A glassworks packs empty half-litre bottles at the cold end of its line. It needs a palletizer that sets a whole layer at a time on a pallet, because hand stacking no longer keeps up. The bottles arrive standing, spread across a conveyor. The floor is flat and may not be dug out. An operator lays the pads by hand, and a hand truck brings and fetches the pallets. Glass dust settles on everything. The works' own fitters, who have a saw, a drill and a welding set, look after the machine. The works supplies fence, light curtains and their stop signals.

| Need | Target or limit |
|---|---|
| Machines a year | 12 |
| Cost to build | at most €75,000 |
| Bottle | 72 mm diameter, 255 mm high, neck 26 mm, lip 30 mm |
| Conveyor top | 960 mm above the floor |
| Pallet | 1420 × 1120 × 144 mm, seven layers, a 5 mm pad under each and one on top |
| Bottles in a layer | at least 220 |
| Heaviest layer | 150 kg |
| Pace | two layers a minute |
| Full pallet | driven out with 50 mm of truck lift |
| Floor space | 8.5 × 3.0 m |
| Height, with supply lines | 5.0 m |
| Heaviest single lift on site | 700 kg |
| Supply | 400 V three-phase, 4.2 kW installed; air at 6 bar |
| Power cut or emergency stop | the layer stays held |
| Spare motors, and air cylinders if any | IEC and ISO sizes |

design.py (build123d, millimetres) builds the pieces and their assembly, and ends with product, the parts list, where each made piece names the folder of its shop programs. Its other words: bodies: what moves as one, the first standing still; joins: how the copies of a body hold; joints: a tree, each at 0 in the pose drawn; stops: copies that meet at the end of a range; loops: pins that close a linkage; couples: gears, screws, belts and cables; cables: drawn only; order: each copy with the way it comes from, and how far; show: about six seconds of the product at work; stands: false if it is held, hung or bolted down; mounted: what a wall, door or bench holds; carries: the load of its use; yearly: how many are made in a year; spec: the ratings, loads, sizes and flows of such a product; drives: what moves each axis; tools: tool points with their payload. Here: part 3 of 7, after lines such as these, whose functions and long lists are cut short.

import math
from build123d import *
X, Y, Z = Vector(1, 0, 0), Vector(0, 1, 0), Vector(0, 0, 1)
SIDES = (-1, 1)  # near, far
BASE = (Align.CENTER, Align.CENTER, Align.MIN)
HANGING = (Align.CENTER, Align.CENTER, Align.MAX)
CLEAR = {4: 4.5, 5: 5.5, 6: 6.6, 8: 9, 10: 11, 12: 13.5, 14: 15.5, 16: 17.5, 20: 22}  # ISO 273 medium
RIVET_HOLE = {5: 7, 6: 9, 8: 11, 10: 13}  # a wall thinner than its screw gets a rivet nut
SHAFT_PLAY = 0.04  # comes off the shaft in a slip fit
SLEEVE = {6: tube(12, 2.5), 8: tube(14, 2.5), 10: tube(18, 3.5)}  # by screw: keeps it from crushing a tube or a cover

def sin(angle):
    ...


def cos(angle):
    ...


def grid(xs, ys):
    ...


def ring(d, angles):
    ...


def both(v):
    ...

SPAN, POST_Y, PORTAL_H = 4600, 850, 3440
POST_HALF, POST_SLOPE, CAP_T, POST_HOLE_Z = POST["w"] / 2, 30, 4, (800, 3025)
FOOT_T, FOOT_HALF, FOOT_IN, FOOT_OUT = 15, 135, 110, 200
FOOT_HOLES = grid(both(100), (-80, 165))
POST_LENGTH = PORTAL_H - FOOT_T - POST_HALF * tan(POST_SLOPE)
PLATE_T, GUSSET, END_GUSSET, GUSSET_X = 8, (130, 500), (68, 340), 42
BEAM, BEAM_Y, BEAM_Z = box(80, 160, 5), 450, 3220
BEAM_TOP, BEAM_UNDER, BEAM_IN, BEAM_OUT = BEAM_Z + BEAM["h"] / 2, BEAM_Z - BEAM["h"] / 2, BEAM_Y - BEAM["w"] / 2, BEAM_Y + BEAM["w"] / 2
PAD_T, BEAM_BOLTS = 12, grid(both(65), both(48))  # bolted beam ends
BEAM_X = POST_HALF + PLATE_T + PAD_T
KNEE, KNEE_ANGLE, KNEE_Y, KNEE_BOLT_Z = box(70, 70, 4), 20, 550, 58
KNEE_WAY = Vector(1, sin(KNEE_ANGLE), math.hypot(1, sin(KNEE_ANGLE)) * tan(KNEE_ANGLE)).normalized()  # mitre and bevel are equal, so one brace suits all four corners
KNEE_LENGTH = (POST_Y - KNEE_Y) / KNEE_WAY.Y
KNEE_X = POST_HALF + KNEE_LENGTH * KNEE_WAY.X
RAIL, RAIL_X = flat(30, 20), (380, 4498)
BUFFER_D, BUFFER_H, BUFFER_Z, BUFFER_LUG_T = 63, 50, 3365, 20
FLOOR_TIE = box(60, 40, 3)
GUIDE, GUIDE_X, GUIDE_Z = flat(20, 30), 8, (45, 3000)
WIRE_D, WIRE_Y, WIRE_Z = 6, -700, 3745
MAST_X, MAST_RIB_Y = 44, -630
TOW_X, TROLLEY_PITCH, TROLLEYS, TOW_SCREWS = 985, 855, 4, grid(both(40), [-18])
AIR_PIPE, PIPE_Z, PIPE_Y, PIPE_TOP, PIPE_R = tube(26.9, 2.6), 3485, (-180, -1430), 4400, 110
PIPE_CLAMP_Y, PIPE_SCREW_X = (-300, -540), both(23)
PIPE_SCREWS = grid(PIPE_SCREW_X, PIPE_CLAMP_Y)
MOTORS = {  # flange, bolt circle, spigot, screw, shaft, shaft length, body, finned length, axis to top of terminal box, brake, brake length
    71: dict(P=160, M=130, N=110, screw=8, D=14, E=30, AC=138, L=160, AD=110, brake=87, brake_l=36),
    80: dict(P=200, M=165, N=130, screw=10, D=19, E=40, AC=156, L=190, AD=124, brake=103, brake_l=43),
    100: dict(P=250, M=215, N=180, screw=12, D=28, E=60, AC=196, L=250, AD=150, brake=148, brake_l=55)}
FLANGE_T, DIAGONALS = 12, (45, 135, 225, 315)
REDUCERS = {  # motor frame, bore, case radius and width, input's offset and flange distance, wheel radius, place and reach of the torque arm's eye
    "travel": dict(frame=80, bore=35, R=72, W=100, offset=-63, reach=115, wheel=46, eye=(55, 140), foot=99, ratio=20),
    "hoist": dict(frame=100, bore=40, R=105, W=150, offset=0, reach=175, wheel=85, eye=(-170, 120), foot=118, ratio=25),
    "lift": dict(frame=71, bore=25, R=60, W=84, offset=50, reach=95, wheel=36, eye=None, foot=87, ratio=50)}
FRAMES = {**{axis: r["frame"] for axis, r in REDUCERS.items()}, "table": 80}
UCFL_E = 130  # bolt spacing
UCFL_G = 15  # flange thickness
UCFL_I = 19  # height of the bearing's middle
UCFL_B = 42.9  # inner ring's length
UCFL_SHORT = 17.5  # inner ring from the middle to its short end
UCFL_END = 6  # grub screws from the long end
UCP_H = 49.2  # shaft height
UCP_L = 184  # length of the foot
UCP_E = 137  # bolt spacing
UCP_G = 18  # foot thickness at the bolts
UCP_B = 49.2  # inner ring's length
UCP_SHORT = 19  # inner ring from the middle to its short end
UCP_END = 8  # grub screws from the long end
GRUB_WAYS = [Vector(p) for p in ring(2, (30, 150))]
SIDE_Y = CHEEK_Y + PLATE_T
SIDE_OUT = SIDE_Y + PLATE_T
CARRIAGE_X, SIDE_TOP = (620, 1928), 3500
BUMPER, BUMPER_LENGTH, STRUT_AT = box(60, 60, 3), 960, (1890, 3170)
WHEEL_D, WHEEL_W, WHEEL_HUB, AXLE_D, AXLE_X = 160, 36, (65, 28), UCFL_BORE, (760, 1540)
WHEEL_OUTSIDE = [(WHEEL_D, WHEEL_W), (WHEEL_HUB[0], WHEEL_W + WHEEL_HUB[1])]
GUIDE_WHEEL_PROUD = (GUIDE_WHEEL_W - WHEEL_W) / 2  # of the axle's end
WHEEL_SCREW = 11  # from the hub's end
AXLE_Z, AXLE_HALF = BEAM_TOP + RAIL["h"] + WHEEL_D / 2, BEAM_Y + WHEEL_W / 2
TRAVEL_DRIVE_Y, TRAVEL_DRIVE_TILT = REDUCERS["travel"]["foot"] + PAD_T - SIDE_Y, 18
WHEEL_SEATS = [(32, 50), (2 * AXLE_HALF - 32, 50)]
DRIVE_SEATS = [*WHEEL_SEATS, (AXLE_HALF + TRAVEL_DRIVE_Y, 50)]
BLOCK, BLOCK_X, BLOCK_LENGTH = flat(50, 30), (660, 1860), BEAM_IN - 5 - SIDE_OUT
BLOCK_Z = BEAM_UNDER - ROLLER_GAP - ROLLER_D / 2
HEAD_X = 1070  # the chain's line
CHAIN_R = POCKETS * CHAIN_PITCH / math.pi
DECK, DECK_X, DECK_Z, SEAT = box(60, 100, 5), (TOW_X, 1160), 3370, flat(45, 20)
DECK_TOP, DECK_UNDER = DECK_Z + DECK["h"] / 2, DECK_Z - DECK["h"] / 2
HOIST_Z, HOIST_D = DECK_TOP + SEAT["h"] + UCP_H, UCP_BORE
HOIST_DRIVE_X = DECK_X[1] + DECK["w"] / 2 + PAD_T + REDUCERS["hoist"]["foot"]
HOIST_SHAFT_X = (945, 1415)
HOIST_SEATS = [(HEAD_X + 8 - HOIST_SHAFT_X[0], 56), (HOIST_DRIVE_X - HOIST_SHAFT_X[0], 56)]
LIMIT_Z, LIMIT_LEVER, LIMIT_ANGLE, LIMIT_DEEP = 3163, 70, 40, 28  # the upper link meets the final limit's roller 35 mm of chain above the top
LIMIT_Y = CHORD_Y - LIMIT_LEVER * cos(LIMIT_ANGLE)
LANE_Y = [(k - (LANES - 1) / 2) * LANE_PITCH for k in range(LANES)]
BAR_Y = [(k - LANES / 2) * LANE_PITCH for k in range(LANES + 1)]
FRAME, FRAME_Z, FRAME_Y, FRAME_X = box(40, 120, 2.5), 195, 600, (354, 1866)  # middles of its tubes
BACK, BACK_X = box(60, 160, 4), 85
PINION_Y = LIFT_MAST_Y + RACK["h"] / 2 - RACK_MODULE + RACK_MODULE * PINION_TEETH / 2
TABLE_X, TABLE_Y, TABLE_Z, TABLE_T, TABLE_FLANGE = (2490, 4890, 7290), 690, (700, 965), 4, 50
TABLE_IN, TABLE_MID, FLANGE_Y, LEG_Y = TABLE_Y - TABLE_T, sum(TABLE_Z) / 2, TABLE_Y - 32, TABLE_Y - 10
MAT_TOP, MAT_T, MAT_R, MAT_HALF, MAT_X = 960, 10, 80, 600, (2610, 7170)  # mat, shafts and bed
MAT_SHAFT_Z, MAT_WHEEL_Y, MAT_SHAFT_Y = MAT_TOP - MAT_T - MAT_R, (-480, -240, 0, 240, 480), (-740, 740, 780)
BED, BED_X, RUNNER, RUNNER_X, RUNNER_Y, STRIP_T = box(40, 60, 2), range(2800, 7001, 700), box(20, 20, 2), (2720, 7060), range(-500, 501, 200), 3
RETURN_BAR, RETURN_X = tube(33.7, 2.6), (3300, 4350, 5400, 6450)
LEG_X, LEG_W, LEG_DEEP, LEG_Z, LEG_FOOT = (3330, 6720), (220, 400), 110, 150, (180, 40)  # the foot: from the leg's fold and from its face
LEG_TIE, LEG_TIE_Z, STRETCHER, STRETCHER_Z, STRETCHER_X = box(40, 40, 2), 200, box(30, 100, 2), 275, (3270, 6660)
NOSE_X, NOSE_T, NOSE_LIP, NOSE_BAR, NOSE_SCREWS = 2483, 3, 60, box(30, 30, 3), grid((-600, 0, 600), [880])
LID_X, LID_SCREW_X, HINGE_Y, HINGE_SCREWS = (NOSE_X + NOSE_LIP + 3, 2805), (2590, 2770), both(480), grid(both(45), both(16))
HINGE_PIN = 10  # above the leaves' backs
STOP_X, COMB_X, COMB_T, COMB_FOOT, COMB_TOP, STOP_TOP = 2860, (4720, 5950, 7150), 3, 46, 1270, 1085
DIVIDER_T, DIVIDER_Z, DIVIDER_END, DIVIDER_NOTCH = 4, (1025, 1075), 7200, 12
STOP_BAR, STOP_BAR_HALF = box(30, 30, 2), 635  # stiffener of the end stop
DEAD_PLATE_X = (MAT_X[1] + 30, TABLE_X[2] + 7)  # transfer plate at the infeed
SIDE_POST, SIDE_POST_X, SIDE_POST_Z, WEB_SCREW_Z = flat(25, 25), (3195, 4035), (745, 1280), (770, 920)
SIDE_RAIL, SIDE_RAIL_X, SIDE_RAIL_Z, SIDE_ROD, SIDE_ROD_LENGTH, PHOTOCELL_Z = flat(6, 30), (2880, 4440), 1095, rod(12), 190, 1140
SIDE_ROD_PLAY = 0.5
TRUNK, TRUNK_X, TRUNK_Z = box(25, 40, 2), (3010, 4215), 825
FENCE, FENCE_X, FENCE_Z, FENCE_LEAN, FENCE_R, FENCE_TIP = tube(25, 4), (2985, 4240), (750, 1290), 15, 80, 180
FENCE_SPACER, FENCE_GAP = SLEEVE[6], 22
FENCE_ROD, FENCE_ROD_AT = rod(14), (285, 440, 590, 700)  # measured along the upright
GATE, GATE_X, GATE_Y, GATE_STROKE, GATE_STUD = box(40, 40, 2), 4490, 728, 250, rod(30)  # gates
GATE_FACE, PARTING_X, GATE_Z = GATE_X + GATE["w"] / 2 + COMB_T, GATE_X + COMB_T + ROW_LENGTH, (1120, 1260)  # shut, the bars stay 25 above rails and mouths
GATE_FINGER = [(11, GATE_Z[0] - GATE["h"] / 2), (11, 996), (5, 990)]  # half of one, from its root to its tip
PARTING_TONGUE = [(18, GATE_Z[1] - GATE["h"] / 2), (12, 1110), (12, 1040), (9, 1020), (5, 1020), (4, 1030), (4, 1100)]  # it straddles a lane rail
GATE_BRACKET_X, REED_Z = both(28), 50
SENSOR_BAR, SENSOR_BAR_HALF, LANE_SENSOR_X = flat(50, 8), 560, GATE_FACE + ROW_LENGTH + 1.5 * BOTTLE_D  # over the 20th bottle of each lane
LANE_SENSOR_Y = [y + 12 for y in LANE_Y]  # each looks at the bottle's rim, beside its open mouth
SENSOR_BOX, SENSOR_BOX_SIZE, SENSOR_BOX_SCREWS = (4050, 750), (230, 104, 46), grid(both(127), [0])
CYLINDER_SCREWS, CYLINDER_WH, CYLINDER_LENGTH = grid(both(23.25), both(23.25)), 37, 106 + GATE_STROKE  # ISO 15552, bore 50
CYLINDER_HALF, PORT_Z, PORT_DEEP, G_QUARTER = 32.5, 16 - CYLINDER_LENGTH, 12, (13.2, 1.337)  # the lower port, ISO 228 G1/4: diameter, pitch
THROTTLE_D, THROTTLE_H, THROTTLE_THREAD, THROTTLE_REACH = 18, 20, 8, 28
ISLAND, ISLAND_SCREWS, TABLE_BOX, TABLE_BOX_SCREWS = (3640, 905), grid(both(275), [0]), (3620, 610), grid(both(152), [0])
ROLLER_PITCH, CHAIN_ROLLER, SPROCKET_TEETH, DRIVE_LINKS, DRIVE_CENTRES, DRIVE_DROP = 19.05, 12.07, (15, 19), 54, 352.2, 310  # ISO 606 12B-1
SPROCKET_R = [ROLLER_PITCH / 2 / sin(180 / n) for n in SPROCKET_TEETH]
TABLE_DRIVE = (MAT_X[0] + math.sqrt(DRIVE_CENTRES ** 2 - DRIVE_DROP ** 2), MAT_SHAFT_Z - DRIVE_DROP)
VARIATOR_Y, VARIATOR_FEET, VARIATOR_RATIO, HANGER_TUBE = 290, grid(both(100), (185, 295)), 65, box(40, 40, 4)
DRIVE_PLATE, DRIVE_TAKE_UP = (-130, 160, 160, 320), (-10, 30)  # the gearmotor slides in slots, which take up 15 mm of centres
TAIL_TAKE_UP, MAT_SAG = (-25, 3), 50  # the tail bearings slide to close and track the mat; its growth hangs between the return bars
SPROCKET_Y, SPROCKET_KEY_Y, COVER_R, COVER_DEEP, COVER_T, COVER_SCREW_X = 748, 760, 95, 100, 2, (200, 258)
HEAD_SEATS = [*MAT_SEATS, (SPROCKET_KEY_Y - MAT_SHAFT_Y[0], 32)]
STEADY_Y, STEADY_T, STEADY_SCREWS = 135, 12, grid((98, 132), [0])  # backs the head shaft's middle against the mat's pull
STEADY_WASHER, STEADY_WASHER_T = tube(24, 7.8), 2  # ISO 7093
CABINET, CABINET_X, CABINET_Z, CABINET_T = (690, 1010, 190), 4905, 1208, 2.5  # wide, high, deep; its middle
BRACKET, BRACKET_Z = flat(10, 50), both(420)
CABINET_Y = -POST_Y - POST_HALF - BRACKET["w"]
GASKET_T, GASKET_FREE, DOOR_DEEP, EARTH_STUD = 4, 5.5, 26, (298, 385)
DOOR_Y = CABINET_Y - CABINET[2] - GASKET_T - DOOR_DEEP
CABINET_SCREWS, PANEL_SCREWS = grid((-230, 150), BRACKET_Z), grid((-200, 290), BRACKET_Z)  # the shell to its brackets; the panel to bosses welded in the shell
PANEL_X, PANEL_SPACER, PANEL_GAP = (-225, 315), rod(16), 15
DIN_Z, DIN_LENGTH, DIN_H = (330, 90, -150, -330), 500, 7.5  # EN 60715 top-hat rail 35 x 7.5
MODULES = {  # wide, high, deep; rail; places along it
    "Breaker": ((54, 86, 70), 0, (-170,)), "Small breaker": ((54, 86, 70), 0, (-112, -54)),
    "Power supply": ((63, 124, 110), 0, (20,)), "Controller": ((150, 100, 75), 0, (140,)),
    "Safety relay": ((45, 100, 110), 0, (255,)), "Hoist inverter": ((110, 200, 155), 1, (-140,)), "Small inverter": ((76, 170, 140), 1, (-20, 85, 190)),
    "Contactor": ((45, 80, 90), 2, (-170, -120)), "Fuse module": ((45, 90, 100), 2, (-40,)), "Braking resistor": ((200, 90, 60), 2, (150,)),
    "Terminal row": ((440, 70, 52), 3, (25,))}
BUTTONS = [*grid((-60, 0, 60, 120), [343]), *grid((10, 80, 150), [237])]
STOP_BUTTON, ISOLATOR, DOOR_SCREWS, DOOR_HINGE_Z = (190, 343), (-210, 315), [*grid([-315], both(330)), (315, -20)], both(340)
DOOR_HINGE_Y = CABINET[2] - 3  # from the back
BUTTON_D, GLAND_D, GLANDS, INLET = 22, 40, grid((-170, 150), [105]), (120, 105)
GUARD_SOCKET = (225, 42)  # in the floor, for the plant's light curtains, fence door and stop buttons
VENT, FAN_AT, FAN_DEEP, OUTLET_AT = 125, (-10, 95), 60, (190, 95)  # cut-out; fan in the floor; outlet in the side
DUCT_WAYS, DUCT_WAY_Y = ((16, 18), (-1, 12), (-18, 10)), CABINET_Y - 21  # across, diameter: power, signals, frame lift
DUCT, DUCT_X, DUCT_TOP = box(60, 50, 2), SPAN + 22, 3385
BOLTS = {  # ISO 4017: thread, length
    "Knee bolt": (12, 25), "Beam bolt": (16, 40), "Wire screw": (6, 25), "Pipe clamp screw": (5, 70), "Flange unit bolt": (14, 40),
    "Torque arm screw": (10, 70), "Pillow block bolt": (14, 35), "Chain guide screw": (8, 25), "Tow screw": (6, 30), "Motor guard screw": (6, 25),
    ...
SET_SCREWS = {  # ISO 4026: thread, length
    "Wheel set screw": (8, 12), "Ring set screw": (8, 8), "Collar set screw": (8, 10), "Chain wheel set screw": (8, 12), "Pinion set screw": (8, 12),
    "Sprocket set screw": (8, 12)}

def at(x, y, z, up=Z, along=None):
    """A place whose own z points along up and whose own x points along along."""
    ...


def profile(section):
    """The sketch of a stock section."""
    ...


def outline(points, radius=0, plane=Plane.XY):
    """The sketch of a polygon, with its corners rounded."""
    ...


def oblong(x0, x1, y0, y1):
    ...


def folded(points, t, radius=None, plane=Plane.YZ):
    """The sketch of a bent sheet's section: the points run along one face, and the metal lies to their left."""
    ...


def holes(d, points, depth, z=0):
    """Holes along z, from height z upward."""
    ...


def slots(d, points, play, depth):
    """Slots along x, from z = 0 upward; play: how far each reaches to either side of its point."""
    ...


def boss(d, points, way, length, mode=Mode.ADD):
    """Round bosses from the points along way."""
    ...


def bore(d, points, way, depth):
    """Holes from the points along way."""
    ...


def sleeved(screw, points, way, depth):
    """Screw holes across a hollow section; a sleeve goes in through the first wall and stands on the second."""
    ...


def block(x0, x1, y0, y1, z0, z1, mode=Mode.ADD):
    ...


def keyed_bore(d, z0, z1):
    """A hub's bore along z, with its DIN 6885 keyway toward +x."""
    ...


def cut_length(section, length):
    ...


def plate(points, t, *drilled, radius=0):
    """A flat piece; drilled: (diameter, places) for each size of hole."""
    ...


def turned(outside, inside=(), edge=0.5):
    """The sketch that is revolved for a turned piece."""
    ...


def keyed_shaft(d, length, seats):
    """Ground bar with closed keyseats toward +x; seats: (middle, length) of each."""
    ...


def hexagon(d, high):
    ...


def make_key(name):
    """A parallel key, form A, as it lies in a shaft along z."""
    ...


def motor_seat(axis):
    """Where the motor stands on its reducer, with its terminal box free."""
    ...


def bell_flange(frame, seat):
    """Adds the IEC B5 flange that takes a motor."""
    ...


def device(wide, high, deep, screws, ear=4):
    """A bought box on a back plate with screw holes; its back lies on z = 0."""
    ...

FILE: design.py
# Table

def table_side(section, s):
    """One folded channel, its web on z = 0; section 0 lies at the pick end."""
    start, half = TABLE_X[section], TABLE_Z[1] - TABLE_MID
    cover = [(p.X, p.Z) for x in COVER_SCREW_X for p in [(CHAIN_PLANE * Pos(x, 0, 0)).position]]
    bearing = {50: [0], CLEAR[14]: both(UCFL_E / 2)}
    in_web = {**{d: [(MAT_X[0] + x, MAT_SHAFT_Z) for x in places] for d, places in bearing.items()},
              RIVET_HOLE[8]: grid(SIDE_POST_X, WEB_SCREW_Z),
              RIVET_HOLE[6]: grid(FENCE_X, WEB_SCREW_Z) + cover * (s > 0),
              RIVET_HOLE[5]: [(ISLAND[0] + x, ISLAND[1]) for x, _ in ISLAND_SCREWS] * (s < 0)}
    in_flange = {RIVET_HOLE[6]: LID_SCREW_X,
                 RIVET_HOLE[8]: [*map(sum, grid((GATE_X, PARTING_X), GATE_BRACKET_X)), *[x - COMB_FOOT + 16 for x in (STOP_X, *COMB_X)]]}
    with BuildPart() as side:
        extrude(folded([(-half, TABLE_FLANGE), (-half, 0), (half, 0), (half, TABLE_FLANGE)], TABLE_T, 5), TABLE_X[section + 1] - start, dir=X)
        for d, places in in_web.items():
            if places:
                holes(d, [(x - start, s * (z - TABLE_MID)) for x, z in places], TABLE_T)
        if section:
            for d, places in bearing.items():
                slots(d, [(MAT_X[1] + x - start, s * (MAT_SHAFT_Z - TABLE_MID)) for x in places], TAIL_TAKE_UP, TABLE_T)
        for d, places in in_flange.items():
            bore(d, [(x - start, s * half, TABLE_Y - FLANGE_Y) for x in places], Y * -s, TABLE_T)
    return side.part


def make_near_pick_side():
    return table_side(0, -1)


def make_far_pick_side():
    return table_side(0, 1)


def make_near_infeed_side():
    return table_side(1, -1)


def make_far_infeed_side():
    return table_side(1, 1)


def make_bed_tube():
    return cut_length(BED, 2 * TABLE_IN)


def make_runner():
    return cut_length(RUNNER, RUNNER_X[1] - RUNNER_X[0])


def make_wear_strip():
    half = RUNNER["w"] / 2
    with BuildPart() as strip:
        block(*both(half + STRIP_T), -4, half + STRIP_T, 0, RUNNER_X[1] - RUNNER_X[0])
        block(*both(half), -half, half, 0, RUNNER_X[1] - RUNNER_X[0], Mode.SUBTRACT)
    return strip.part


def make_return_bar():
    return cut_length(RETURN_BAR, 2 * TABLE_IN)


def table_leg(s):
    """A tapered angle; its top lies at x = 0."""
    high, (narrow, wide) = TABLE_Z[0] - LEG_Z, LEG_W
    with BuildPart() as leg:
        extrude(folded([(-wide, 0), (0, 0), (0, LEG_DEEP)], TABLE_T, 5), high, dir=X * s)
        extrude(outline([(0, -wide), (s * high, -narrow), (s * high, -wide)]), TABLE_T, mode=Mode.SUBTRACT)
        holes(RIVET_HOLE[8], [(s * (TABLE_Z[0] - STRETCHER_Z + z), STRETCHER_X[0] - LEG_X[0]) for z in both(28)], TABLE_T)
    return leg.part


def make_near_leg():
    return table_leg(-1)


def make_far_leg():
    return table_leg(1)


def make_leg_pad():
    return plate(oblong(LEG_FOOT[0] - LEG_W[0], LEG_FOOT[0], -LEG_FOOT[1], LEG_DEEP - LEG_FOOT[1]), PAD_T, (16, [(0, 0)]), radius=6)


def make_leg_tie():
    return cut_length(LEG_TIE, 2 * (LEG_Y - TABLE_T))


def make_levelling_foot():
    with BuildPart() as foot:
        revolve(outline([(0, 0), (40, 0), (40, 6), (14, 24), (0, 24)], plane=Plane.XZ), Axis.Z)
        with Locations((0, 0, 24)):
            add(hexagon(16, 11))
        Cylinder(8, LEG_Z + 20, align=BASE)
    return foot.part


def make_stretcher():
    with BuildPart() as member:
        extrude(profile(STRETCHER), STRETCHER_X[1] - STRETCHER_X[0] + 50)
        sleeved(8, [(-STRETCHER["w"] / 2, z, x - STRETCHER_X[0] + 25) for x, z in grid(STRETCHER_X, both(28))], X, STRETCHER["w"])
    return member.part


def make_stretcher_cap():
    return plate(oblong(*both(STRETCHER["w"] / 2 - 0.5), *both(STRETCHER["h"] / 2 + 7)), CAP_T, radius=3)


def make_stretcher_sleeve():
    return cut_length(SLEEVE[8], STRETCHER["w"] - STRETCHER["wall"])


def make_head_shaft():
    return keyed_shaft(AXLE_D, MAT_SHAFT_Y[2] - MAT_SHAFT_Y[0], HEAD_SEATS)


def make_tail_shaft():
    with BuildPart() as shaft:
        revolve(turned([(AXLE_D - SHAFT_PLAY, MAT_SHAFT_Y[1] - MAT_SHAFT_Y[0])], edge=1), Axis.Z)
    return shaft.part


def make_steady_arm():
    return plate(oblong(40, BED_X[0] - BED["w"] / 2 - MAT_X[0], -25, 50), PAD_T, (8, STEADY_SCREWS))


def make_shaft_steady():
    return plate(oblong(5, 148, *both(28)), STEADY_T, (AXLE_D + 0.3, [(0, 0)]), (CLEAR[8], STEADY_SCREWS), radius=4)


def make_steady_washer():
    return cut_length(STEADY_WASHER, STEADY_WASHER_T)


def make_mat_sprocket():
    with BuildPart() as wheel:
        Cylinder(MAT_R, 24)
        Cylinder(30, 30, align=BASE)
        holes(12, ring(2 * MAT_R, range(0, 360, 18)), 24, -12)
        keyed_bore(AXLE_D, -12, 30)
        bore(8, [(0, 0, 21)], -X, 30)
    return wheel.part


def mat_loop(r):
    """The sketch of what one face of the mat goes round."""
    bars = [x - sum(MAT_X) / 2 for x in RETURN_X]
    with BuildSketch(Plane.XZ) as loop:
        SlotCenterToCenter(MAT_X[1] - MAT_X[0], 2 * r)
        for a, b in zip(bars, bars[1:]):
            with BuildLine():
                bay = ThreePointArc((a + 20, -r), ((a + b) / 2, -r - MAT_SAG), (b - 20, -r))
                Line(bay @ 1, bay @ 0)
            make_face()
    return loop.sketch


def make_mat():
    """The modules and their hinge rods are drawn as one band"""
    with BuildPart() as mat:
        extrude(mat_loop(MAT_R + MAT_T), MAT_HALF, both=True)
        extrude(mat_loop(MAT_R), MAT_HALF, both=True, mode=Mode.SUBTRACT)
    return mat.part


def make_drive_hanger():
    return cut_length(HANGER_TUBE, 2 * (LEG_Y - TABLE_T))


def make_drive_plate():
    with BuildPart() as seat:
        extrude(outline(oblong(*DRIVE_PLATE)), PAD_T)
        slots(CLEAR[8], VARIATOR_FEET, DRIVE_TAKE_UP, PAD_T)
    return seat.part


def make_table_reducer():
    """Disc variator and coaxial gear case, hung by its feet; the motor's flange lies on z = 0."""
    feet, neck = TABLE_Z[0] - HANGER_TUBE["h"] - TABLE_DRIVE[1], TABLE_IN - 2 - VARIATOR_Y
    with BuildPart() as case:
        Cylinder(68, 40, align=BASE)
        boss(170, [(0, 0, 40)], Z, 110)
        extrude(outline(oblong(-88, 88, -82, 82), 26, Plane.XY.offset(150)), 180)
        boss(130, [(0, 0, neck)], -Z, 70)  # output bearing
        block(feet - 12, feet, -118, 118, 165, 315)
        bell_flange(FRAMES["table"], Location())
        bore(CLEAR[8], [(feet, y, z) for y, z in VARIATOR_FEET], -X, 12)
        holes(60.2, [(0, 0)], 140.2)
        holes(AXLE_D + 0.2, [(0, 0)], neck)
        bore(16, [(-45, -90, 90)], Y, 40)
    return case.part


def make_table_output():
    with BuildPart() as shaft:
        boss(60, [(0, 0, 100.1)], Z, 39.9)
        boss(AXLE_D - SHAFT_PLAY, [(0, 0, 140)], Z, MAT_SHAFT_Y[2] - VARIATOR_Y - 140)
        with Locations((0, 0, SPROCKET_KEY_Y - VARIATOR_Y)):
            add(make_key("Sprocket key"))
    return shaft.part


def make_variator_wheel():
    with BuildPart() as wheel:
        Cylinder(8, 130, align=BASE)
        with Locations((0, 0, 120)):
            Torus(58, 11)
            Cylinder(24, 26)
            with PolarLocations(34, 3):
                Box(44, 14, 8)
    return wheel.part


def chain_pins():
    """The drive chain's pins, clockwise from the top of the small sprocket, which turns about the origin."""
    (r1, r2), (n1, n2) = SPROCKET_R, SPROCKET_TEETH
    lean = math.degrees(math.asin((r1 - r2) / DRIVE_CENTRES))
    run, wrap, far = DRIVE_CENTRES * cos(lean) / ROLLER_PITCH, n2 * (0.5 - lean / 180), X * DRIVE_CENTRES
    pins = []
    for k in range(DRIVE_LINKS):
        if k < run:
            pins.append(Vector(k * ROLLER_PITCH, r1).rotate(Axis.Z, -lean))
        elif k < run + wrap:
            pins.append(far + (Y * r2).rotate(Axis.Z, -lean - (k - run) * 360 / n2))
        elif k < 2 * run + wrap:
            pins.append(far + Vector((run + wrap - k) * ROLLER_PITCH, -r2).rotate(Axis.Z, lean))
        else:
            pins.append((Y * -r1).rotate(Axis.Z, lean - (k - 2 * run - wrap) * 360 / n1))
    return pins


def make_drive_chain():
    pins = chain_pins()
    links = [Location((p + q) / 2, (0, 0, math.degrees(math.atan2(q.Y - p.Y, q.X - p.X)))) for p, q in zip(pins, pins[1:] + pins[:1])]
    with BuildPart() as chain:
        boss(CHAIN_ROLLER, [(p.X, p.Y, -10) for p in pins], Z, 20)
        for z, places in ((6, links[::2]), (-7.8, links[::2]), (8.2, links[1::2]), (-10, links[1::2])):
            with BuildSketch(Plane.XY.offset(z)):
                with Locations(*places):
                    SlotCenterToCenter(ROLLER_PITCH, 16)
            extrude(amount=1.8)
    return chain.part


def sprocket(k):
    """A roller seat points along +x."""
    r, seat = SPROCKET_R[k], CHAIN_ROLLER / 2 + 0.15
    with BuildPart() as wheel:
        with BuildSketch():
            Circle(r + 4)
            with PolarLocations(r, SPROCKET_TEETH[k]):
                Circle(seat, mode=Mode.SUBTRACT)
                Polygon((-seat * sin(35), -seat * cos(35)), (6, -11.8), (6, 11.8), (-seat * sin(35), seat * cos(35)), align=None, mode=Mode.SUBTRACT)
        extrude(amount=5.5, both=True)
        Cylinder(32, 29, align=BASE)
        keyed_bore(AXLE_D, -6, 29)
        bore(8, [(0, 0, 20)], -X, 32)
    return wheel.part


def make_small_sprocket():
    return sprocket(0)


def make_large_sprocket():
    return sprocket(1)


def make_cover_band():
    with BuildPart() as band:
        with BuildSketch(Plane.YZ):
            with Locations((0, COVER_R)):
                SlotCenterToCenter(DRIVE_CENTRES, 2 * COVER_R)
                SlotCenterToCenter(DRIVE_CENTRES, 2 * (COVER_R - COVER_T), mode=Mode.SUBTRACT)
        extrude(amount=COVER_DEEP)
        block(0, COVER_DEEP, -0.5, 0.5, COVER_R, 3 * COVER_R, Mode.SUBTRACT)  # seam
    return band.part


def make_cover_face():
    with BuildPart() as face:
        with BuildSketch():
            SlotCenterPoint((DRIVE_CENTRES / 2, 0), (0, 0), 2 * COVER_R)
        extrude(amount=COVER_T)
        holes(CLEAR[6], grid(COVER_SCREW_X, [0]), COVER_T)
    return face.part


def make_cover_back():
    """Shuts the chain cover below the table's side; the reducer's neck covers the slot for its shaft. Its outline is (x, z)."""
    with BuildPart() as back:
        with BuildSketch():
            SlotCenterPoint(((MAT_X[0] - TABLE_DRIVE[0]) / 2, DRIVE_DROP / 2), (0, 0), 2 * COVER_R)
        extrude(amount=TABLE_T)
        split(bisect_by=Plane.ZX.offset(TABLE_Z[0] + 1.5 - TABLE_DRIVE[1]), keep=Keep.BOTTOM)
        slots(AXLE_D + 9, [(0, 0)], DRIVE_TAKE_UP, TABLE_T)
    return back.part


def make_cover_sleeve():
    return cut_length(SLEEVE[6], COVER_DEEP)


def make_nose_bar():
    with BuildPart() as member:
        extrude(profile(NOSE_BAR), 2 * TABLE_IN)
        bore(RIVET_HOLE[6], [(-NOSE_BAR["w"] / 2, 0, TABLE_IN + y) for y, _ in NOSE_SCREWS], X, NOSE_BAR["wall"])
    return member.part


def make_nose_cover():
    low, high = TABLE_Z[0] - NOSE_T - 2, TABLE_Z[1] + NOSE_T
    with BuildPart() as cover:
        extrude(folded([(low, NOSE_LIP), (low, 0), (high, 0), (high, NOSE_LIP)], NOSE_T), TABLE_Y + 50, both=True)
        holes(CLEAR[6], NOSE_SCREWS, NOSE_T)
        bore(RIVET_HOLE[5], [(y + dy, high, NOSE_LIP + 1.5 + dx) for y in HINGE_Y for dy, dx in HINGE_SCREWS if dx < 0], -Y, NOSE_T)
    return cover.part


def make_dead_plate():
    """Leads the bottles on to the mat, and covers it where it turns."""
    with BuildPart() as cover:
        extrude(folded([(TABLE_Z[0], 0), (MAT_TOP + 1, 0), (MAT_TOP + 1, DEAD_PLATE_X[1] - DEAD_PLATE_X[0])], NOSE_T, 4), MAT_HALF + 30, both=True)
        holes(CLEAR[6], NOSE_SCREWS, NOSE_T)
    return cover.part


def make_nose_lid():
    hinges = [(LID_X[0] - 1.5 + dx, y + dy) for y in HINGE_Y for dy, dx in HINGE_SCREWS if dx > 0]
    return plate(oblong(*LID_X, *both(TABLE_Y)), NOSE_T, (CLEAR[6], grid(LID_SCREW_X, both(FLANGE_Y))), (RIVET_HOLE[5], hinges), radius=4)


def hinge_leaf(side):
    """The leaf toward +y carries the middle knuckle; the other has the outer two and the pin."""
    with BuildPart() as leaf:
        extrude(outline(oblong(-60, 60, *sorted((side * 0.5, side * 25))), 3), 5)
        for start, long in ((-60, 30), (30, 30)) if side > 0 else ((-30, 60),):
            bore(16.6, [(start, 0, HINGE_PIN)], X, long)
        for start, long in ((-29.9, 59.8),) if side > 0 else ((-60, 30), (30, 30)):
            boss(16, [(start, 0, HINGE_PIN)], X, long)
        boss(8.1 if side > 0 else 8, [(-30, 0, HINGE_PIN)], X, 60, Mode.SUBTRACT if side > 0 else Mode.ADD)
        holes(CLEAR[5], HINGE_SCREWS, 5)
    return leaf.part


def bridge_blank(top, gap):
    """A plate across the table on two folded feet; its outline is (y, z)."""
    with BuildPart() as bridge:
        extrude(folded([(TABLE_Z[1], COMB_FOOT), (TABLE_Z[1], 0), (top, 0)], COMB_T, 4), TABLE_IN - 6, both=True)
        block(*both(MAT_HALF + 10), TABLE_Z[1], gap, 0, COMB_FOOT, Mode.SUBTRACT)
        bore(CLEAR[8], [(y, TABLE_Z[1], COMB_FOOT - 16) for y in both(FLANGE_Y)], Y, COMB_T)
    return bridge.part


def make_end_stop():
    return bridge_blank(STOP_TOP, MAT_TOP + 40)


def make_stop_bar():
    return cut_length(STOP_BAR, 2 * STOP_BAR_HALF)


def make_lane_comb():
    low = DIVIDER_Z[1] - DIVIDER_NOTCH
    half = [(37, low), (37, MAT_TOP + 160), (21, MAT_TOP + 200), (21, MAT_TOP + 265)]
    with BuildPart() as comb:
        add(bridge_blank(COMB_TOP, low))
        with BuildSketch():
            with Locations(*grid(LANE_Y, [0])):
                Polygon(*half, *[(-y, z) for y, z in half[::-1]], align=None)
        extrude(amount=COMB_T, mode=Mode.SUBTRACT)
    return comb.part


def make_lane_rail():
    with BuildPart() as rail:
        extrude(outline(oblong(STOP_X, DIVIDER_END, *DIVIDER_Z)), DIVIDER_T)
        for x in COMB_X:
            block(x - COMB_T - 0.2, x, DIVIDER_Z[1] - DIVIDER_NOTCH, DIVIDER_Z[1], 0, DIVIDER_T, Mode.SUBTRACT)
    return rail.part


def make_side_post():
    face, foot = -SIDE_POST["h"] / 2, SIDE_POST_Z[0]
    with BuildPart() as upright:
        extrude(profile(SIDE_POST), SIDE_POST_Z[1] - foot)
        bore(CLEAR[8], [(0, face, z - foot) for z in WEB_SCREW_Z], Y, SIDE_POST["h"])
        bore(SIDE_ROD["d"] + 2 * SIDE_ROD_PLAY, [(0, face, SIDE_RAIL_Z - foot)], Y, SIDE_POST["h"])
        bore(6, [(face, 0, SIDE_RAIL_Z - foot)], X, -face)
        bore(12, [(0, face, PHOTOCELL_Z - foot)], Y, SIDE_POST["h"])
    return upright.part


def make_side_rail():
    return cut_length(SIDE_RAIL, SIDE_RAIL_X[1] - SIDE_RAIL_X[0])


def make_side_rod():
    return cut_length(SIDE_ROD, SIDE_ROD_LENGTH)


def make_side_bar():
    return cut_length(TRUNK, TRUNK_X[1] - TRUNK_X[0])


def fence_point(along):
    """A point on a fence upright's centre line, which leans outward (+x) near its top."""
    over = max(along - FENCE_Z[1] + FENCE_Z[0], 0)
    return Vector(over * sin(FENCE_LEAN), 0, along - over + over * cos(FENCE_LEAN))


def make_fence_upright():
    straight = FENCE_Z[1] - FENCE_Z[0]
    with BuildPart() as upright:
        with BuildLine() as path:
            FilletPolyline(*[fence_point(k) for k in (0, straight, straight + FENCE_TIP)], radius=FENCE_R)
        sweep(profile(FENCE), path.line)
        bore(CLEAR[6], [(-FENCE["d"], 0, z - FENCE_Z[0]) for z in WEB_SCREW_Z], X, 2 * FENCE["d"])
    return upright.part


def make_fence_spacer():
    return cut_length(FENCE_SPACER, FENCE_GAP)


def make_fence_plug():
    with BuildPart() as plug:
        Cylinder(FENCE["d"] / 2, 4, align=BASE)
        fillet(plug.edges().sort_by(Axis.Z)[-1], 3)
        Cylinder(FENCE["d"] / 2 - FENCE["wall"] + 0.04, 11, align=HANGING)  # its ribs, 1 mm over the bore, are drawn folded
    return plug.part


def make_fence_rod():
    return cut_length(FENCE_ROD, FENCE_X[1] - FENCE_X[0] - FENCE["d"])


def make_gate_bracket():
    return plate(oblong(*both(44), FLANGE_Y - GATE_Y - 15, 38), PLATE_T, (40.5, [(0, 0)]), (CLEAR[8], CYLINDER_SCREWS + grid(GATE_BRACKET_X, [FLANGE_Y - GATE_Y])),
                 radius=6)


def make_gate_cylinder():
    with BuildPart() as barrel:
        extrude(outline(oblong(*both(30), *both(30)), 8), -CYLINDER_LENGTH)
        for z in (0, 33 - CYLINDER_LENGTH):
            extrude(outline(oblong(*both(CYLINDER_HALF), *both(CYLINDER_HALF)), 6, Plane.XY.offset(z)), -33)
        Cylinder(20, 27, align=BASE)
        with Locations((0, 33, -REED_Z), (0, 33, REED_Z - CYLINDER_LENGTH)):
            Box(8, 6, 28)  # reed switches
        holes(50, [(0, 0)], CYLINDER_LENGTH - 66, 33 - CYLINDER_LENGTH)
        holes(20.2, [(0, 0)], 60, -33)
        holes(8, CYLINDER_SCREWS, 16, -16)
        bore(G_QUARTER[0], [(0, -CYLINDER_HALF, PORT_Z)], Y, PORT_DEEP)
    return barrel.part


def make_gate_throttle():
    """A banjo in the cylinder's lower port: it meters the air that lifts the gate, and lets it out freely."""
    with BuildPart() as throttle:
        Cylinder(G_QUARTER[0] / 2, THROTTLE_THREAD, align=HANGING)
        Cylinder(THROTTLE_D / 2, THROTTLE_H, align=BASE)
        add(hexagon(8, THROTTLE_H + 6))
        boss(14, [(0, 0, THROTTLE_H / 2)], X, THROTTLE_REACH)
    return throttle.part


def make_gate_piston():
    with BuildPart() as piston:
        boss(49.8, [(0, 0, 33 - CYLINDER_LENGTH)], Z, CYLINDER_LENGTH - 66 - GATE_STROKE)
        boss(20, [(0, 0, CYLINDER_WH)], -Z, CYLINDER_LENGTH)
        boss(16, [(0, 0, CYLINDER_WH)], Z, 32)
    return piston.part


def gate_stud(bar_z):
    long = bar_z - GATE["h"] / 2 - TABLE_Z[1] - CYLINDER_WH
    with BuildPart() as stud:
        extrude(profile(GATE_STUD), long)
        holes(16, [(0, 0)], 43)
        holes(8, [(0, 0)], 24, long - 24)
    return stud.part


def make_gate_stud():
    return gate_stud(GATE_Z[0])


def make_parting_stud():
    return gate_stud(GATE_Z[1])


def gate_comb(half, places):
    """A row of fingers on a strip that lies against the gate's bar; its outline is (y, z)."""
    root = half[0][1]
    with BuildPart() as comb:
        with BuildSketch():
            add(outline(oblong(*both(BAR_Y[-1] + 24), root, root + 30)))
            with Locations(*grid(places, [0])):
                add(outline([*half, *[(-y, z) for y, z in half[::-1]]]))
        extrude(amount=COMB_T)
    return comb.part


def make_gate_comb():
    return gate_comb(GATE_FINGER, LANE_Y)


def make_parting_comb():
    return gate_comb(PARTING_TONGUE, BAR_Y)


def make_gate_sleeve():
    return cut_length(SLEEVE[8], GATE["h"] - GATE["wall"])


def make_sensor_bar():
    with BuildPart() as bar:
        extrude(profile(SENSOR_BAR), 2 * SENSOR_BAR_HALF)
        bore(12, [(LANE_SENSOR_X - COMB_X[1] + SENSOR_BAR["w"] / 2, -SENSOR_BAR["h"] / 2, SENSOR_BAR_HALF + y) for y in LANE_SENSOR_Y], Y, SENSOR_BAR["h"])
    return bar.part


def make_sensor_box():
    wide, high, deep = SENSOR_BOX_SIZE
    with BuildPart() as case:
        add(device(wide, high, deep, SENSOR_BOX_SCREWS))
        with Locations((0, 0, deep)):
            add(make_sensor_box_window(), mode=Mode.SUBTRACT)
    return case.part


def make_sensor_box_window():
    wide, high, _ = SENSOR_BOX_SIZE
    with BuildPart() as window:
        extrude(outline(oblong(*both(wide / 2 - 25), *both(high / 2 - 18)), 5), -3)
    return window.part


def make_sensor_box_plate():
    wide, high, _ = SENSOR_BOX_SIZE
    post_screw = (SIDE_POST_X[1] - SENSOR_BOX[0], WEB_SCREW_Z[0] - SENSOR_BOX[1])  # a socket reaches it through the plate
    return plate(oblong(*both(wide / 2 + 25), -high / 2, TRUNK_Z - SENSOR_BOX[1]), TABLE_T, (RIVET_HOLE[5], SENSOR_BOX_SCREWS), (26, [post_screw]))


def make_gate_bar():
    with BuildPart() as bar:
        extrude(profile(GATE), 2 * GATE_Y + 40)
        sleeved(8, [(0, -GATE["h"] / 2, z) for z in (20, 2 * GATE_Y + 20)], Y, GATE["h"])
    return bar.part


def make_valve_island():
    with BuildPart() as island:
        add(device(520, 70, 70, ISLAND_SCREWS))
        with Locations((0, 55, 40)), GridLocations(50, 0, 10, 1):
            Box(28, 44, 46)
    return island.part


def make_box_plate():
    return plate(oblong(*both(170), -85, TABLE_Z[0] - TABLE_BOX[1]), TABLE_T, (RIVET_HOLE[5], TABLE_BOX_SCREWS))


def make_table_box():
    return device(280, 170, 110, TABLE_BOX_SCREWS)


# Cabinet

def make_cabinet_bracket():
    start = CABINET_X - CABINET[0] / 2
    with BuildPart() as arm:
        extrude(profile(BRACKET), CABINET[0] - 20)
        bore(8, [(-BRACKET["w"] / 2, 0, CABINET_X + x - start) for x, _ in CABINET_SCREWS[::2]], X, BRACKET["w"])
    return arm.part

def make_cabinet_shell():
    wide, high, deep = CABINET
    with BuildPart() as shell:
        extrude(folded([(-wide / 2, deep), (-wide / 2, 0), (wide / 2, 0), (wide / 2, deep)], CABINET_T, plane=Plane.XZ), high / 2 - CABINET_T, both=True)
        holes(CLEAR[8], CABINET_SCREWS, CABINET_T)
        with Locations((wide / 2, *OUTLET_AT)):
            Box(4 * CABINET_T, VENT, VENT, mode=Mode.SUBTRACT)
        bore(RIVET_HOLE[5], [(wide / 2, z + dz, DOOR_HINGE_Y + dy) for z in DOOR_HINGE_Z for dz, dy in HINGE_SCREWS if dy < 0], -X, CABINET_T)
    return shell.part


def make_cabinet_floor():
    with BuildPart() as floor:
        add(plate(oblong(*both(CABINET[0] / 2), -CABINET[2], 0), CABINET_T, (GLAND_D + 0.5, [(x, -y) for x, y in (*GLANDS, GUARD_SOCKET)]), radius=2))
        with Locations((FAN_AT[0], -FAN_AT[1])):
            Box(VENT, VENT, 4 * CABINET_T, mode=Mode.SUBTRACT)
    return floor.part


def vent(deep):
    """A louvred filter that snaps into its cut-out, with or without a fan behind it."""
    edge = VENT / 2 - 0.1
    with BuildPart() as grille:
        extrude(outline(oblong(*both(74), *both(74)), 5), 8)
        with Locations((0, 0, 8)), GridLocations(15, 0, 8, 1):
            Box(8, 116, 10, mode=Mode.SUBTRACT)
        block(*both(edge), *both(edge - 5), -deep, 0)
        for s in SIDES:
            barb = ((edge - 2, 0), (edge, 0), (edge, CABINET_T + 0.05), (edge + 0.7, CABINET_T + 0.05), (edge - 1, 9), (edge - 2, 9))
            extrude(outline([(s * y, -z) for y, z in barb], plane=Plane.YZ), 30, both=True)
    return grille.part


def make_cable_grip():
    """A slit rubber plug for an end of the duct."""
    with BuildPart() as plug:
        extrude(outline(oblong(*both(DUCT["w"] / 2 - DUCT["wall"] + 0.04), *both(DUCT["h"] / 2 - DUCT["wall"] + 0.04)), DUCT["wall"]), 20)
        for x, d in DUCT_WAYS:
            holes(d, [(x, DUCT_WAY_Y + POST_Y + POST_HALF + DUCT["h"] / 2)], 20)
    return plug.part


def make_cabinet_roof():
    with BuildPart() as roof:
        add(plate(oblong(*both(CABINET[0] / 2), -CABINET[2], 0), CABINET_T, (GLAND_D + 0.5, [(INLET[0], -INLET[1])]), radius=2))
        extrude(outline(oblong(DUCT_X - CABINET_X - 27, DUCT_X - CABINET_X + 27, -37, -5), 5), CABINET_T, mode=Mode.SUBTRACT)
    return roof.part


def make_door_tab():
    return plate(oblong(CABINET_T - CABINET[0] / 2 - DOOR_SCREWS[0][0], 14, -20, 20), PLATE_T, (6, [(0, 0)]))


def make_door_sleeve():
    return cut_length(SLEEVE[6], DOOR_DEEP + GASKET_T - CABINET_T)


def make_door_gasket():
    with BuildPart() as gasket:
        block(*both(CABINET[0] / 2), *both(CABINET[1] / 2), 0, GASKET_FREE)
        block(*both(CABINET[0] / 2 - 8), *both(CABINET[1] / 2 - 8), 0, GASKET_FREE, Mode.SUBTRACT)
    return gasket.part


def make_cabinet_door():
    """A shallow pan, lying on its face; its corners are welded shut, but drawn open as they leave the brake"""
    a, b = CABINET[0] / 2, CABINET[1] / 2
    with BuildPart() as door:
        extrude(folded([(-b, DOOR_DEEP), (-b, 0), (b, 0), (b, DOOR_DEEP)], CABINET_T), a - 6, both=True)
        extrude(folded([(-a, DOOR_DEEP), (-a, 0), (a, 0), (a, DOOR_DEEP)], CABINET_T, plane=Plane.XZ), b - 6, both=True)
        holes(BUTTON_D + 0.5, [(-x, z) for x, z in (*BUTTONS, STOP_BUTTON, ISOLATOR)], CABINET_T)
        holes(CLEAR[6], [(-x, z) for x, z in DOOR_SCREWS], CABINET_T)
        bore(RIVET_HOLE[5], [(-a, z + dz, CABINET_Y - DOOR_Y - DOOR_HINGE_Y - dy) for z in DOOR_HINGE_Z for dz, dy in HINGE_SCREWS if dy > 0], X, CABINET_T)
    return door.part


def make_mounting_panel():
    rails = grid([sum(PANEL_X) / 2 + x for x in both(DIN_LENGTH / 2 - 15)], DIN_Z)
    return plate(oblong(*PANEL_X, *both(450)), CABINET_T, (CLEAR[8], PANEL_SCREWS), (RIVET_HOLE[5], rails), (RIVET_HOLE[6], [EARTH_STUD]), radius=5)


def earth_stud(below):
    with BuildPart() as stud:
        Cylinder(6.5, 2.5, align=BASE)  # toothed washer and lug
        add(hexagon(6, 7.5))
        boss(6, [(0, 0, -below)], Z, below + 12)
    return stud.part


def make_panel_spacer():
    with BuildPart() as spacer:
        extrude(profile(PANEL_SPACER), PANEL_GAP)
        holes(8, [(0, 0)], PANEL_GAP)
    return spacer.part


def make_din_rail():
    half = [(13.5, 0), (13.5, DIN_H - 1), (17.5, DIN_H - 1), (17.5, DIN_H), (12.5, DIN_H), (12.5, 1)]
    with BuildPart() as rail:
        extrude(outline([*half, *[(-y, z) for y, z in half[::-1]]], plane=Plane.YZ), DIN_LENGTH / 2, both=True)
        holes(CLEAR[5], grid(both(DIN_LENGTH / 2 - 15), [0]), 1)
    return rail.part


def make_module(name):
    """A bought unit that snaps on the rail."""
    wide, high, deep = MODULES[name][0]
    with BuildPart() as unit:
        block(*both(wide / 2), *both(high / 2), DIN_H, DIN_H + deep - 14)
        block(*both(wide / 2), *both(high / 2 - 14), DIN_H, DIN_H + deep)
        for s in SIDES:
            extrude(outline([(s * y, DIN_H - z) for y, z in ((17.55, 0), (17.55, 1.05), (16.9, 1.05), (18, 4), (19.5, 4), (19.5, 0))], plane=Plane.YZ),
                    wide / 2, both=True)
    return unit.part


def panel_head(thread, collar, cap, way=0):
    """The front of a panel unit: collar and cap (diameter, height) on a threaded neck, with a way for a cable."""
    with BuildPart() as head:
        Cylinder(thread / 2, 12, align=HANGING)
        Cylinder(collar[0] / 2, collar[1], align=BASE)
        boss(cap[0], [(0, 0, collar[1])], Z, cap[1])
        fillet(head.edges().sort_by(Axis.Z)[-1], cap[1] / 3)
        if way:
            Cylinder(way / 2, 200, mode=Mode.SUBTRACT)
    return head.part


def make_push_button():
    return panel_head(BUTTON_D, (30, 11), (23, 6))


def make_stop_button():
    return panel_head(BUTTON_D, (30, 20), (40, 19))


def make_isolator():
    with BuildPart() as knob:
        add(panel_head(BUTTON_D, (30, 8), (62, 12)))
        extrude(outline(oblong(-42, 42, -42, 42), 8), 8)
        block(-8, 8, -34, 34, 8, 40)
    return knob.part


def make_contact_block():
    with BuildPart() as contacts:
        Cylinder(14.5, 12, align=BASE)
        block(-15, 15, -20, 20, 12, 45)
        holes(BUTTON_D, [(0, 0)], 12)
    return contacts.part


def make_cable_gland():
    return panel_head(GLAND_D, (52, 10), (46, 30), 20)


def make_mains_inlet():
    return panel_head(GLAND_D, (75, 12), (64, 60))


def make_guard_socket():
    return panel_head(GLAND_D, (52, 6), (40, 18))


def make_gland_nut():
    with BuildPart() as lock:
        with BuildSketch():
            RegularPolygon(25, 6, major_radius=False)
            Circle(GLAND_D / 2, mode=Mode.SUBTRACT)
        extrude(amount=7)
    return lock.part


def make_cable_duct():
    return cut_length(DUCT, DUCT_TOP - CABINET_Z - CABINET[1] / 2 - 1)


# Where each copy stands

ENDS = ((0, 1), (SPAN, -1))  # x, and the way into the portal
CORNERS = [(x, i, s) for x, i in ENDS for s in SIDES]
BEAM_ENDS = [(x, i, s) for s in SIDES for x, i in ENDS]
TROLLEY_X = [TOW_X + k * TROLLEY_PITCH for k in range(TROLLEYS + 1)]


def across(x, t, side=1, y=0, z=0):
    """A plate whose outline is (y, z), its middle at x; side -1 turns it to the near side."""
    return at(x - side * t / 2, y, z, X * side, Y * side)


def lengthways(y, t, x=0, z=0):
    """A plate whose outline is (x, z), its middle at y."""
    return at(x, y + t / 2, z, -Y)


AT = {
    "Foot plate": [at(x, s * POST_Y, 0, Z, X * s) for x, i, s in CORNERS],
    "Pallet post": [at(0, s * POST_Y, FOOT_T, Z, X * s) for s in SIDES],
    "Table post": [at(SPAN, s * POST_Y, FOOT_T, Z, X * s) for s in SIDES],
    "Post cap": [at(x, s * POST_Y, FOOT_T + POST_LENGTH, Vector(0, s * sin(POST_SLOPE), cos(POST_SLOPE))) for x, i, s in CORNERS],
    "Foot gusset": [across(x + dx, PLATE_T, s, s * (POST_Y + POST_HALF), FOOT_T) for x, i, s in CORNERS for dx in both(GUSSET_X)],
    "End gusset": [at(x - i * POST_HALF, s * POST_Y - i * PLATE_T / 2, FOOT_T, Y * i, X * -i) for x, i, s in CORNERS],
    "Cross beam": [at(x, POST_HALF - POST_Y, PORTAL_H - POST_HALF, Y) for x, i in ENDS],
    "Outer corner plate": [across(x - i * (POST_HALF + PLATE_T / 2), PLATE_T, s) for x, i, s in CORNERS],
    "Inner corner plate": [across(x + i * (POST_HALF + PLATE_T / 2), PLATE_T, s) for x, i, s in CORNERS],
    "Knee brace": [at(x + i * POST_HALF, s * POST_Y, BEAM_Z - KNEE_LENGTH * KNEE_WAY.Z, way, way * KNEE_WAY.X - X * i) * Rot(0, 0, -45)
                   for x, i, s in CORNERS for way in [Vector(i * KNEE_WAY.X, -s * KNEE_WAY.Y, KNEE_WAY.Z)]],
    "Knee pad": [at(x + i * KNEE_X, s * KNEE_Y, BEAM_Z, X * i) for x, i, s in CORNERS],
    "Knee lug": [at(x + i * (KNEE_X + PAD_T), s * KNEE_Y, BEAM_Z, X * i) for x, i, s in BEAM_ENDS],
    "Knee bolt": [at(x + i * (KNEE_X + 2 * PAD_T), s * KNEE_Y, BEAM_Z + z, X * i) for x, i, s in CORNERS for z in both(KNEE_BOLT_Z)],
    "Long beam": [at(BEAM_X, s * BEAM_Y, BEAM_Z, X) for s in SIDES],
    "Beam end plate": [at(x + i * (BEAM_X - PAD_T), s * BEAM_Y, BEAM_Z, X * i) for x, i, s in BEAM_ENDS],
    "Beam bolt": [at(x + i * BEAM_X, s * BEAM_Y + y, BEAM_Z + z, X * i) for x, i, s in CORNERS for y, z in BEAM_BOLTS],
    "Beam nut": [at(x + i * POST_HALF, s * BEAM_Y + y, BEAM_Z + z, X * -i) for x, i, s in CORNERS for y, z in BEAM_BOLTS],
    "Rail": [at(RAIL_X[0], s * BEAM_Y, BEAM_TOP + RAIL["h"] / 2, X) for s in SIDES],
    "Buffer lug": [at(x - i * BUFFER_LUG_T, s * BEAM_Y, BUFFER_Z, X * i, Y * i) for s in SIDES for x, i in zip(RAIL_X, (1, -1))],
    "Buffer": [at(x, s * BEAM_Y, BUFFER_Z, X * i) for s in SIDES for x, i in zip(RAIL_X, (1, -1))],
    "Floor tie": [at(0, FOOT_IN - POST_Y, FLOOR_TIE["h"] / 2, Y)],
    "Guide bar": [at(GUIDE_X, s * (POST_Y - POST_HALF - GUIDE["h"] / 2), GUIDE_Z[0]) for s in SIDES],
    **{name: [at(x + dx, s * (POST_Y + dy), z) for x, i, s in CORNERS for dx, dy in FOOT_HOLES]
       for name, z in (("Post anchor", 0), ("Post anchor nut", FOOT_T))},
    "Festoon mast": [across(x - i * (MAST_X + PLATE_T / 2), PLATE_T) for x, i in ENDS],
    "Mast rib": [at(x - i * MAST_X, MAST_RIB_Y + i * PLATE_T / 2, PORTAL_H, Y * -i, X * i) for x, i in ENDS],
    "Festoon wire": [at(-MAST_X - 30, WIRE_Y, WIRE_Z, X)],
    "Wire nut": [at(x - i * (MAST_X + PLATE_T), WIRE_Y, WIRE_Z, X * -i) for x, i in ENDS],
    "Trolley": [at(x, WIRE_Y, WIRE_Z) for x in TROLLEY_X[:-1]],
    "Festoon clamp": [at(TROLLEY_X[-1], WIRE_Y, WIRE_Z)],
    "Wire screw": [at(TROLLEY_X[-1], WIRE_Y, WIRE_Z + WIRE_D / 2 + BOLTS["Wire screw"][1])],
    "Air pipe": [at(SPAN, PIPE_Y[0], PIPE_Z, -Y, Z)],
    "Pipe clamp": [at(SPAN, y, PORTAL_H) for y in PIPE_CLAMP_Y],
    "Pipe clamp screw": [at(SPAN + x, y, PIPE_Z + 20) for x, y in PIPE_SCREWS],
    "Air unit": [at(SPAN, PIPE_Y[0], PIPE_Z, -Y, Z)],
}

DRIVE = {"travel": at(AXLE_X[1], TRAVEL_DRIVE_Y, AXLE_Z, Y, Vector(cos(TRAVEL_DRIVE_TILT), 0, sin(TRAVEL_DRIVE_TILT))),
         "hoist": at(HOIST_DRIVE_X, CHAIN_R, HOIST_Z, X, -Y),
         "lift": at(BACK_X + BACK["w"] / 2 + REDUCERS["lift"]["foot"], PINION_Y, FRAME_Z, X, Y)}
MOTOR = {**{axis: place * motor_seat(axis) for axis, place in DRIVE.items()}, "table": at(TABLE_DRIVE[0], VARIATOR_Y, TABLE_DRIVE[1], Y, Z)}
AXLES = [Pos(x - AXLE_X[1], -AXLE_HALF - TRAVEL_DRIVE_Y, 0) * DRIVE["travel"] for x in AXLE_X]
WHEELS = [axle * end for axle in AXLES for end in (at(0, 0, 0), at(0, 0, 2 * AXLE_HALF, -Z))]
HOIST_SHAFT = Pos(HOIST_SHAFT_X[0] - HOIST_DRIVE_X, 0, 0) * DRIVE["hoist"]
CHAIN_WHEEL = Pos(HEAD_X - HOIST_DRIVE_X, 0, 0) * DRIVE["hoist"]
FLANGE_UNITS = [at(x, s * y, z, Y * s, X * -s) for xs, y, z in ((AXLE_X, SIDE_OUT, AXLE_Z), (MAT_X, TABLE_Y, MAT_SHAFT_Z)) for x in xs for s in SIDES]
PILLOWS = [at(x, CHAIN_R, HOIST_Z - UCP_H, Z, Y * s) for x, s in zip(DECK_X, SIDES)]
FLANGE_RINGS = [unit * Pos(0, 0, UCFL_I - UCFL_SHORT) for unit in FLANGE_UNITS]
PILLOW_RINGS = [unit * at(0, UCP_SHORT, UCP_H, -Y) for unit in PILLOWS]
FINAL_LIMIT = at(STRUT_AT[0] - BUMPER["w"] / 2, LIMIT_Y, LIMIT_Z, -X)


def set_screw(name, shaft, way, z):
    """A set screw whose tip bears on a shaft along z."""
    return at(*(way * ((shaft - SHAFT_PLAY) / 2 + SET_SCREWS[name][1]) + Z * z), way)


for axis, frame in FRAMES.items():
    AT.update({f"{axis.title()} {part}": [MOTOR[axis]] for part in ("stator", "rotor", "brake", "cowl", "encoder", "input")})
    AT[f"{axis.title()} motor screw"] = [MOTOR[axis] * at(x, y, -FLANGE_T, -Z) for x, y in ring(MOTORS[frame]["M"], DIAGONALS)]
    AT.update({f"{axis.title()} {part}": [DRIVE.get(axis, MOTOR[axis])] for part in ("reducer", "output")})

AT.update({
    "Carriage side": [lengthways(s * (SIDE_Y + PLATE_T / 2), PLATE_T) for s in SIDES],
    "Bumper tube": [at(x + s * BUMPER["w"] / 2, -BUMPER_LENGTH / 2, BUFFER_Z, Y) for x, s in zip(CARRIAGE_X, SIDES)],
    "Carriage strut": [at(STRUT_AT[0], -SIDE_Y, STRUT_AT[1], Y)],
    "Deck beam": [at(x, -SIDE_Y, DECK_Z, Y) for x in DECK_X],
    "Bearing seat": [at(x, CHAIN_R - UCP_L / 2, DECK_TOP + SEAT["h"] / 2, Y) for x in DECK_X],
    "Roller block": [at(x, s * SIDE_OUT, BLOCK_Z, Y * s) for s in SIDES for x in BLOCK_X],
    "Cam follower": [at(x, s * (SIDE_OUT + BLOCK_LENGTH), BLOCK_Z, Y * s) for s in SIDES for x in BLOCK_X],
    "Idle axle": AXLES[:1],
    "Drive axle": AXLES[1:],
    "Wheel": WHEELS[::2],
    "Guide wheel": [wheel * Pos(0, 0, -GUIDE_WHEEL_PROUD) for wheel in WHEELS[1::2]],
    "Axle key": [axle * Pos(0, 0, z) for axle, seats in zip(AXLES, (WHEEL_SEATS, DRIVE_SEATS)) for z, _ in seats],
    "Wheel set screw": [wheel * set_screw("Wheel set screw", AXLE_D, -X, WHEEL_OUTSIDE[-1][1] - WHEEL_SCREW) for wheel in WHEELS],
    "Flange unit": FLANGE_UNITS,
    "Flange unit race": FLANGE_UNITS,
    "Flange unit ring": FLANGE_RINGS,
    "Flange unit bolt": [unit * at(x, 0, UCFL_G) for unit in FLANGE_UNITS for x in both(UCFL_E / 2)],
    "Flange unit nut": [unit * at(x, 0, -(PLATE_T if k < 4 else TABLE_T), -Z) for k, unit in enumerate(FLANGE_UNITS) for x in both(UCFL_E / 2)],
    "Torque pad": [DRIVE[axis] * at(*REDUCERS[axis]["eye"], -REDUCERS[axis]["foot"], -Z) for axis in ("travel", "hoist")],
    "Torque arm screw": [DRIVE[axis] * at(*REDUCERS[axis]["eye"], 10 - REDUCERS[axis]["W"] / 2) for axis in ("travel", "hoist")],
    "Hoist shaft": [HOIST_SHAFT],
    "Hoist key": [HOIST_SHAFT * Pos(0, 0, z) for z, _ in HOIST_SEATS],
    "Chain wheel": [CHAIN_WHEEL],
    "Chain wheel set screw": [CHAIN_WHEEL * set_screw("Chain wheel set screw", HOIST_D, -Y, 32)],
    "Pillow block": PILLOWS,
    "Pillow block race": PILLOWS,
    "Pillow block ring": PILLOW_RINGS,
    "Ring set screw": [place * set_screw("Ring set screw", d, way, z)
                       for places, d, z in ((FLANGE_RINGS, AXLE_D, UCFL_B - UCFL_END), (PILLOW_RINGS, HOIST_D, UCP_B - UCP_END))
                       for place in places for way in GRUB_WAYS],
    "Pillow block bolt": [unit * Pos(x, 0, UCP_G) for unit in PILLOWS for x in both(UCP_E / 2)],
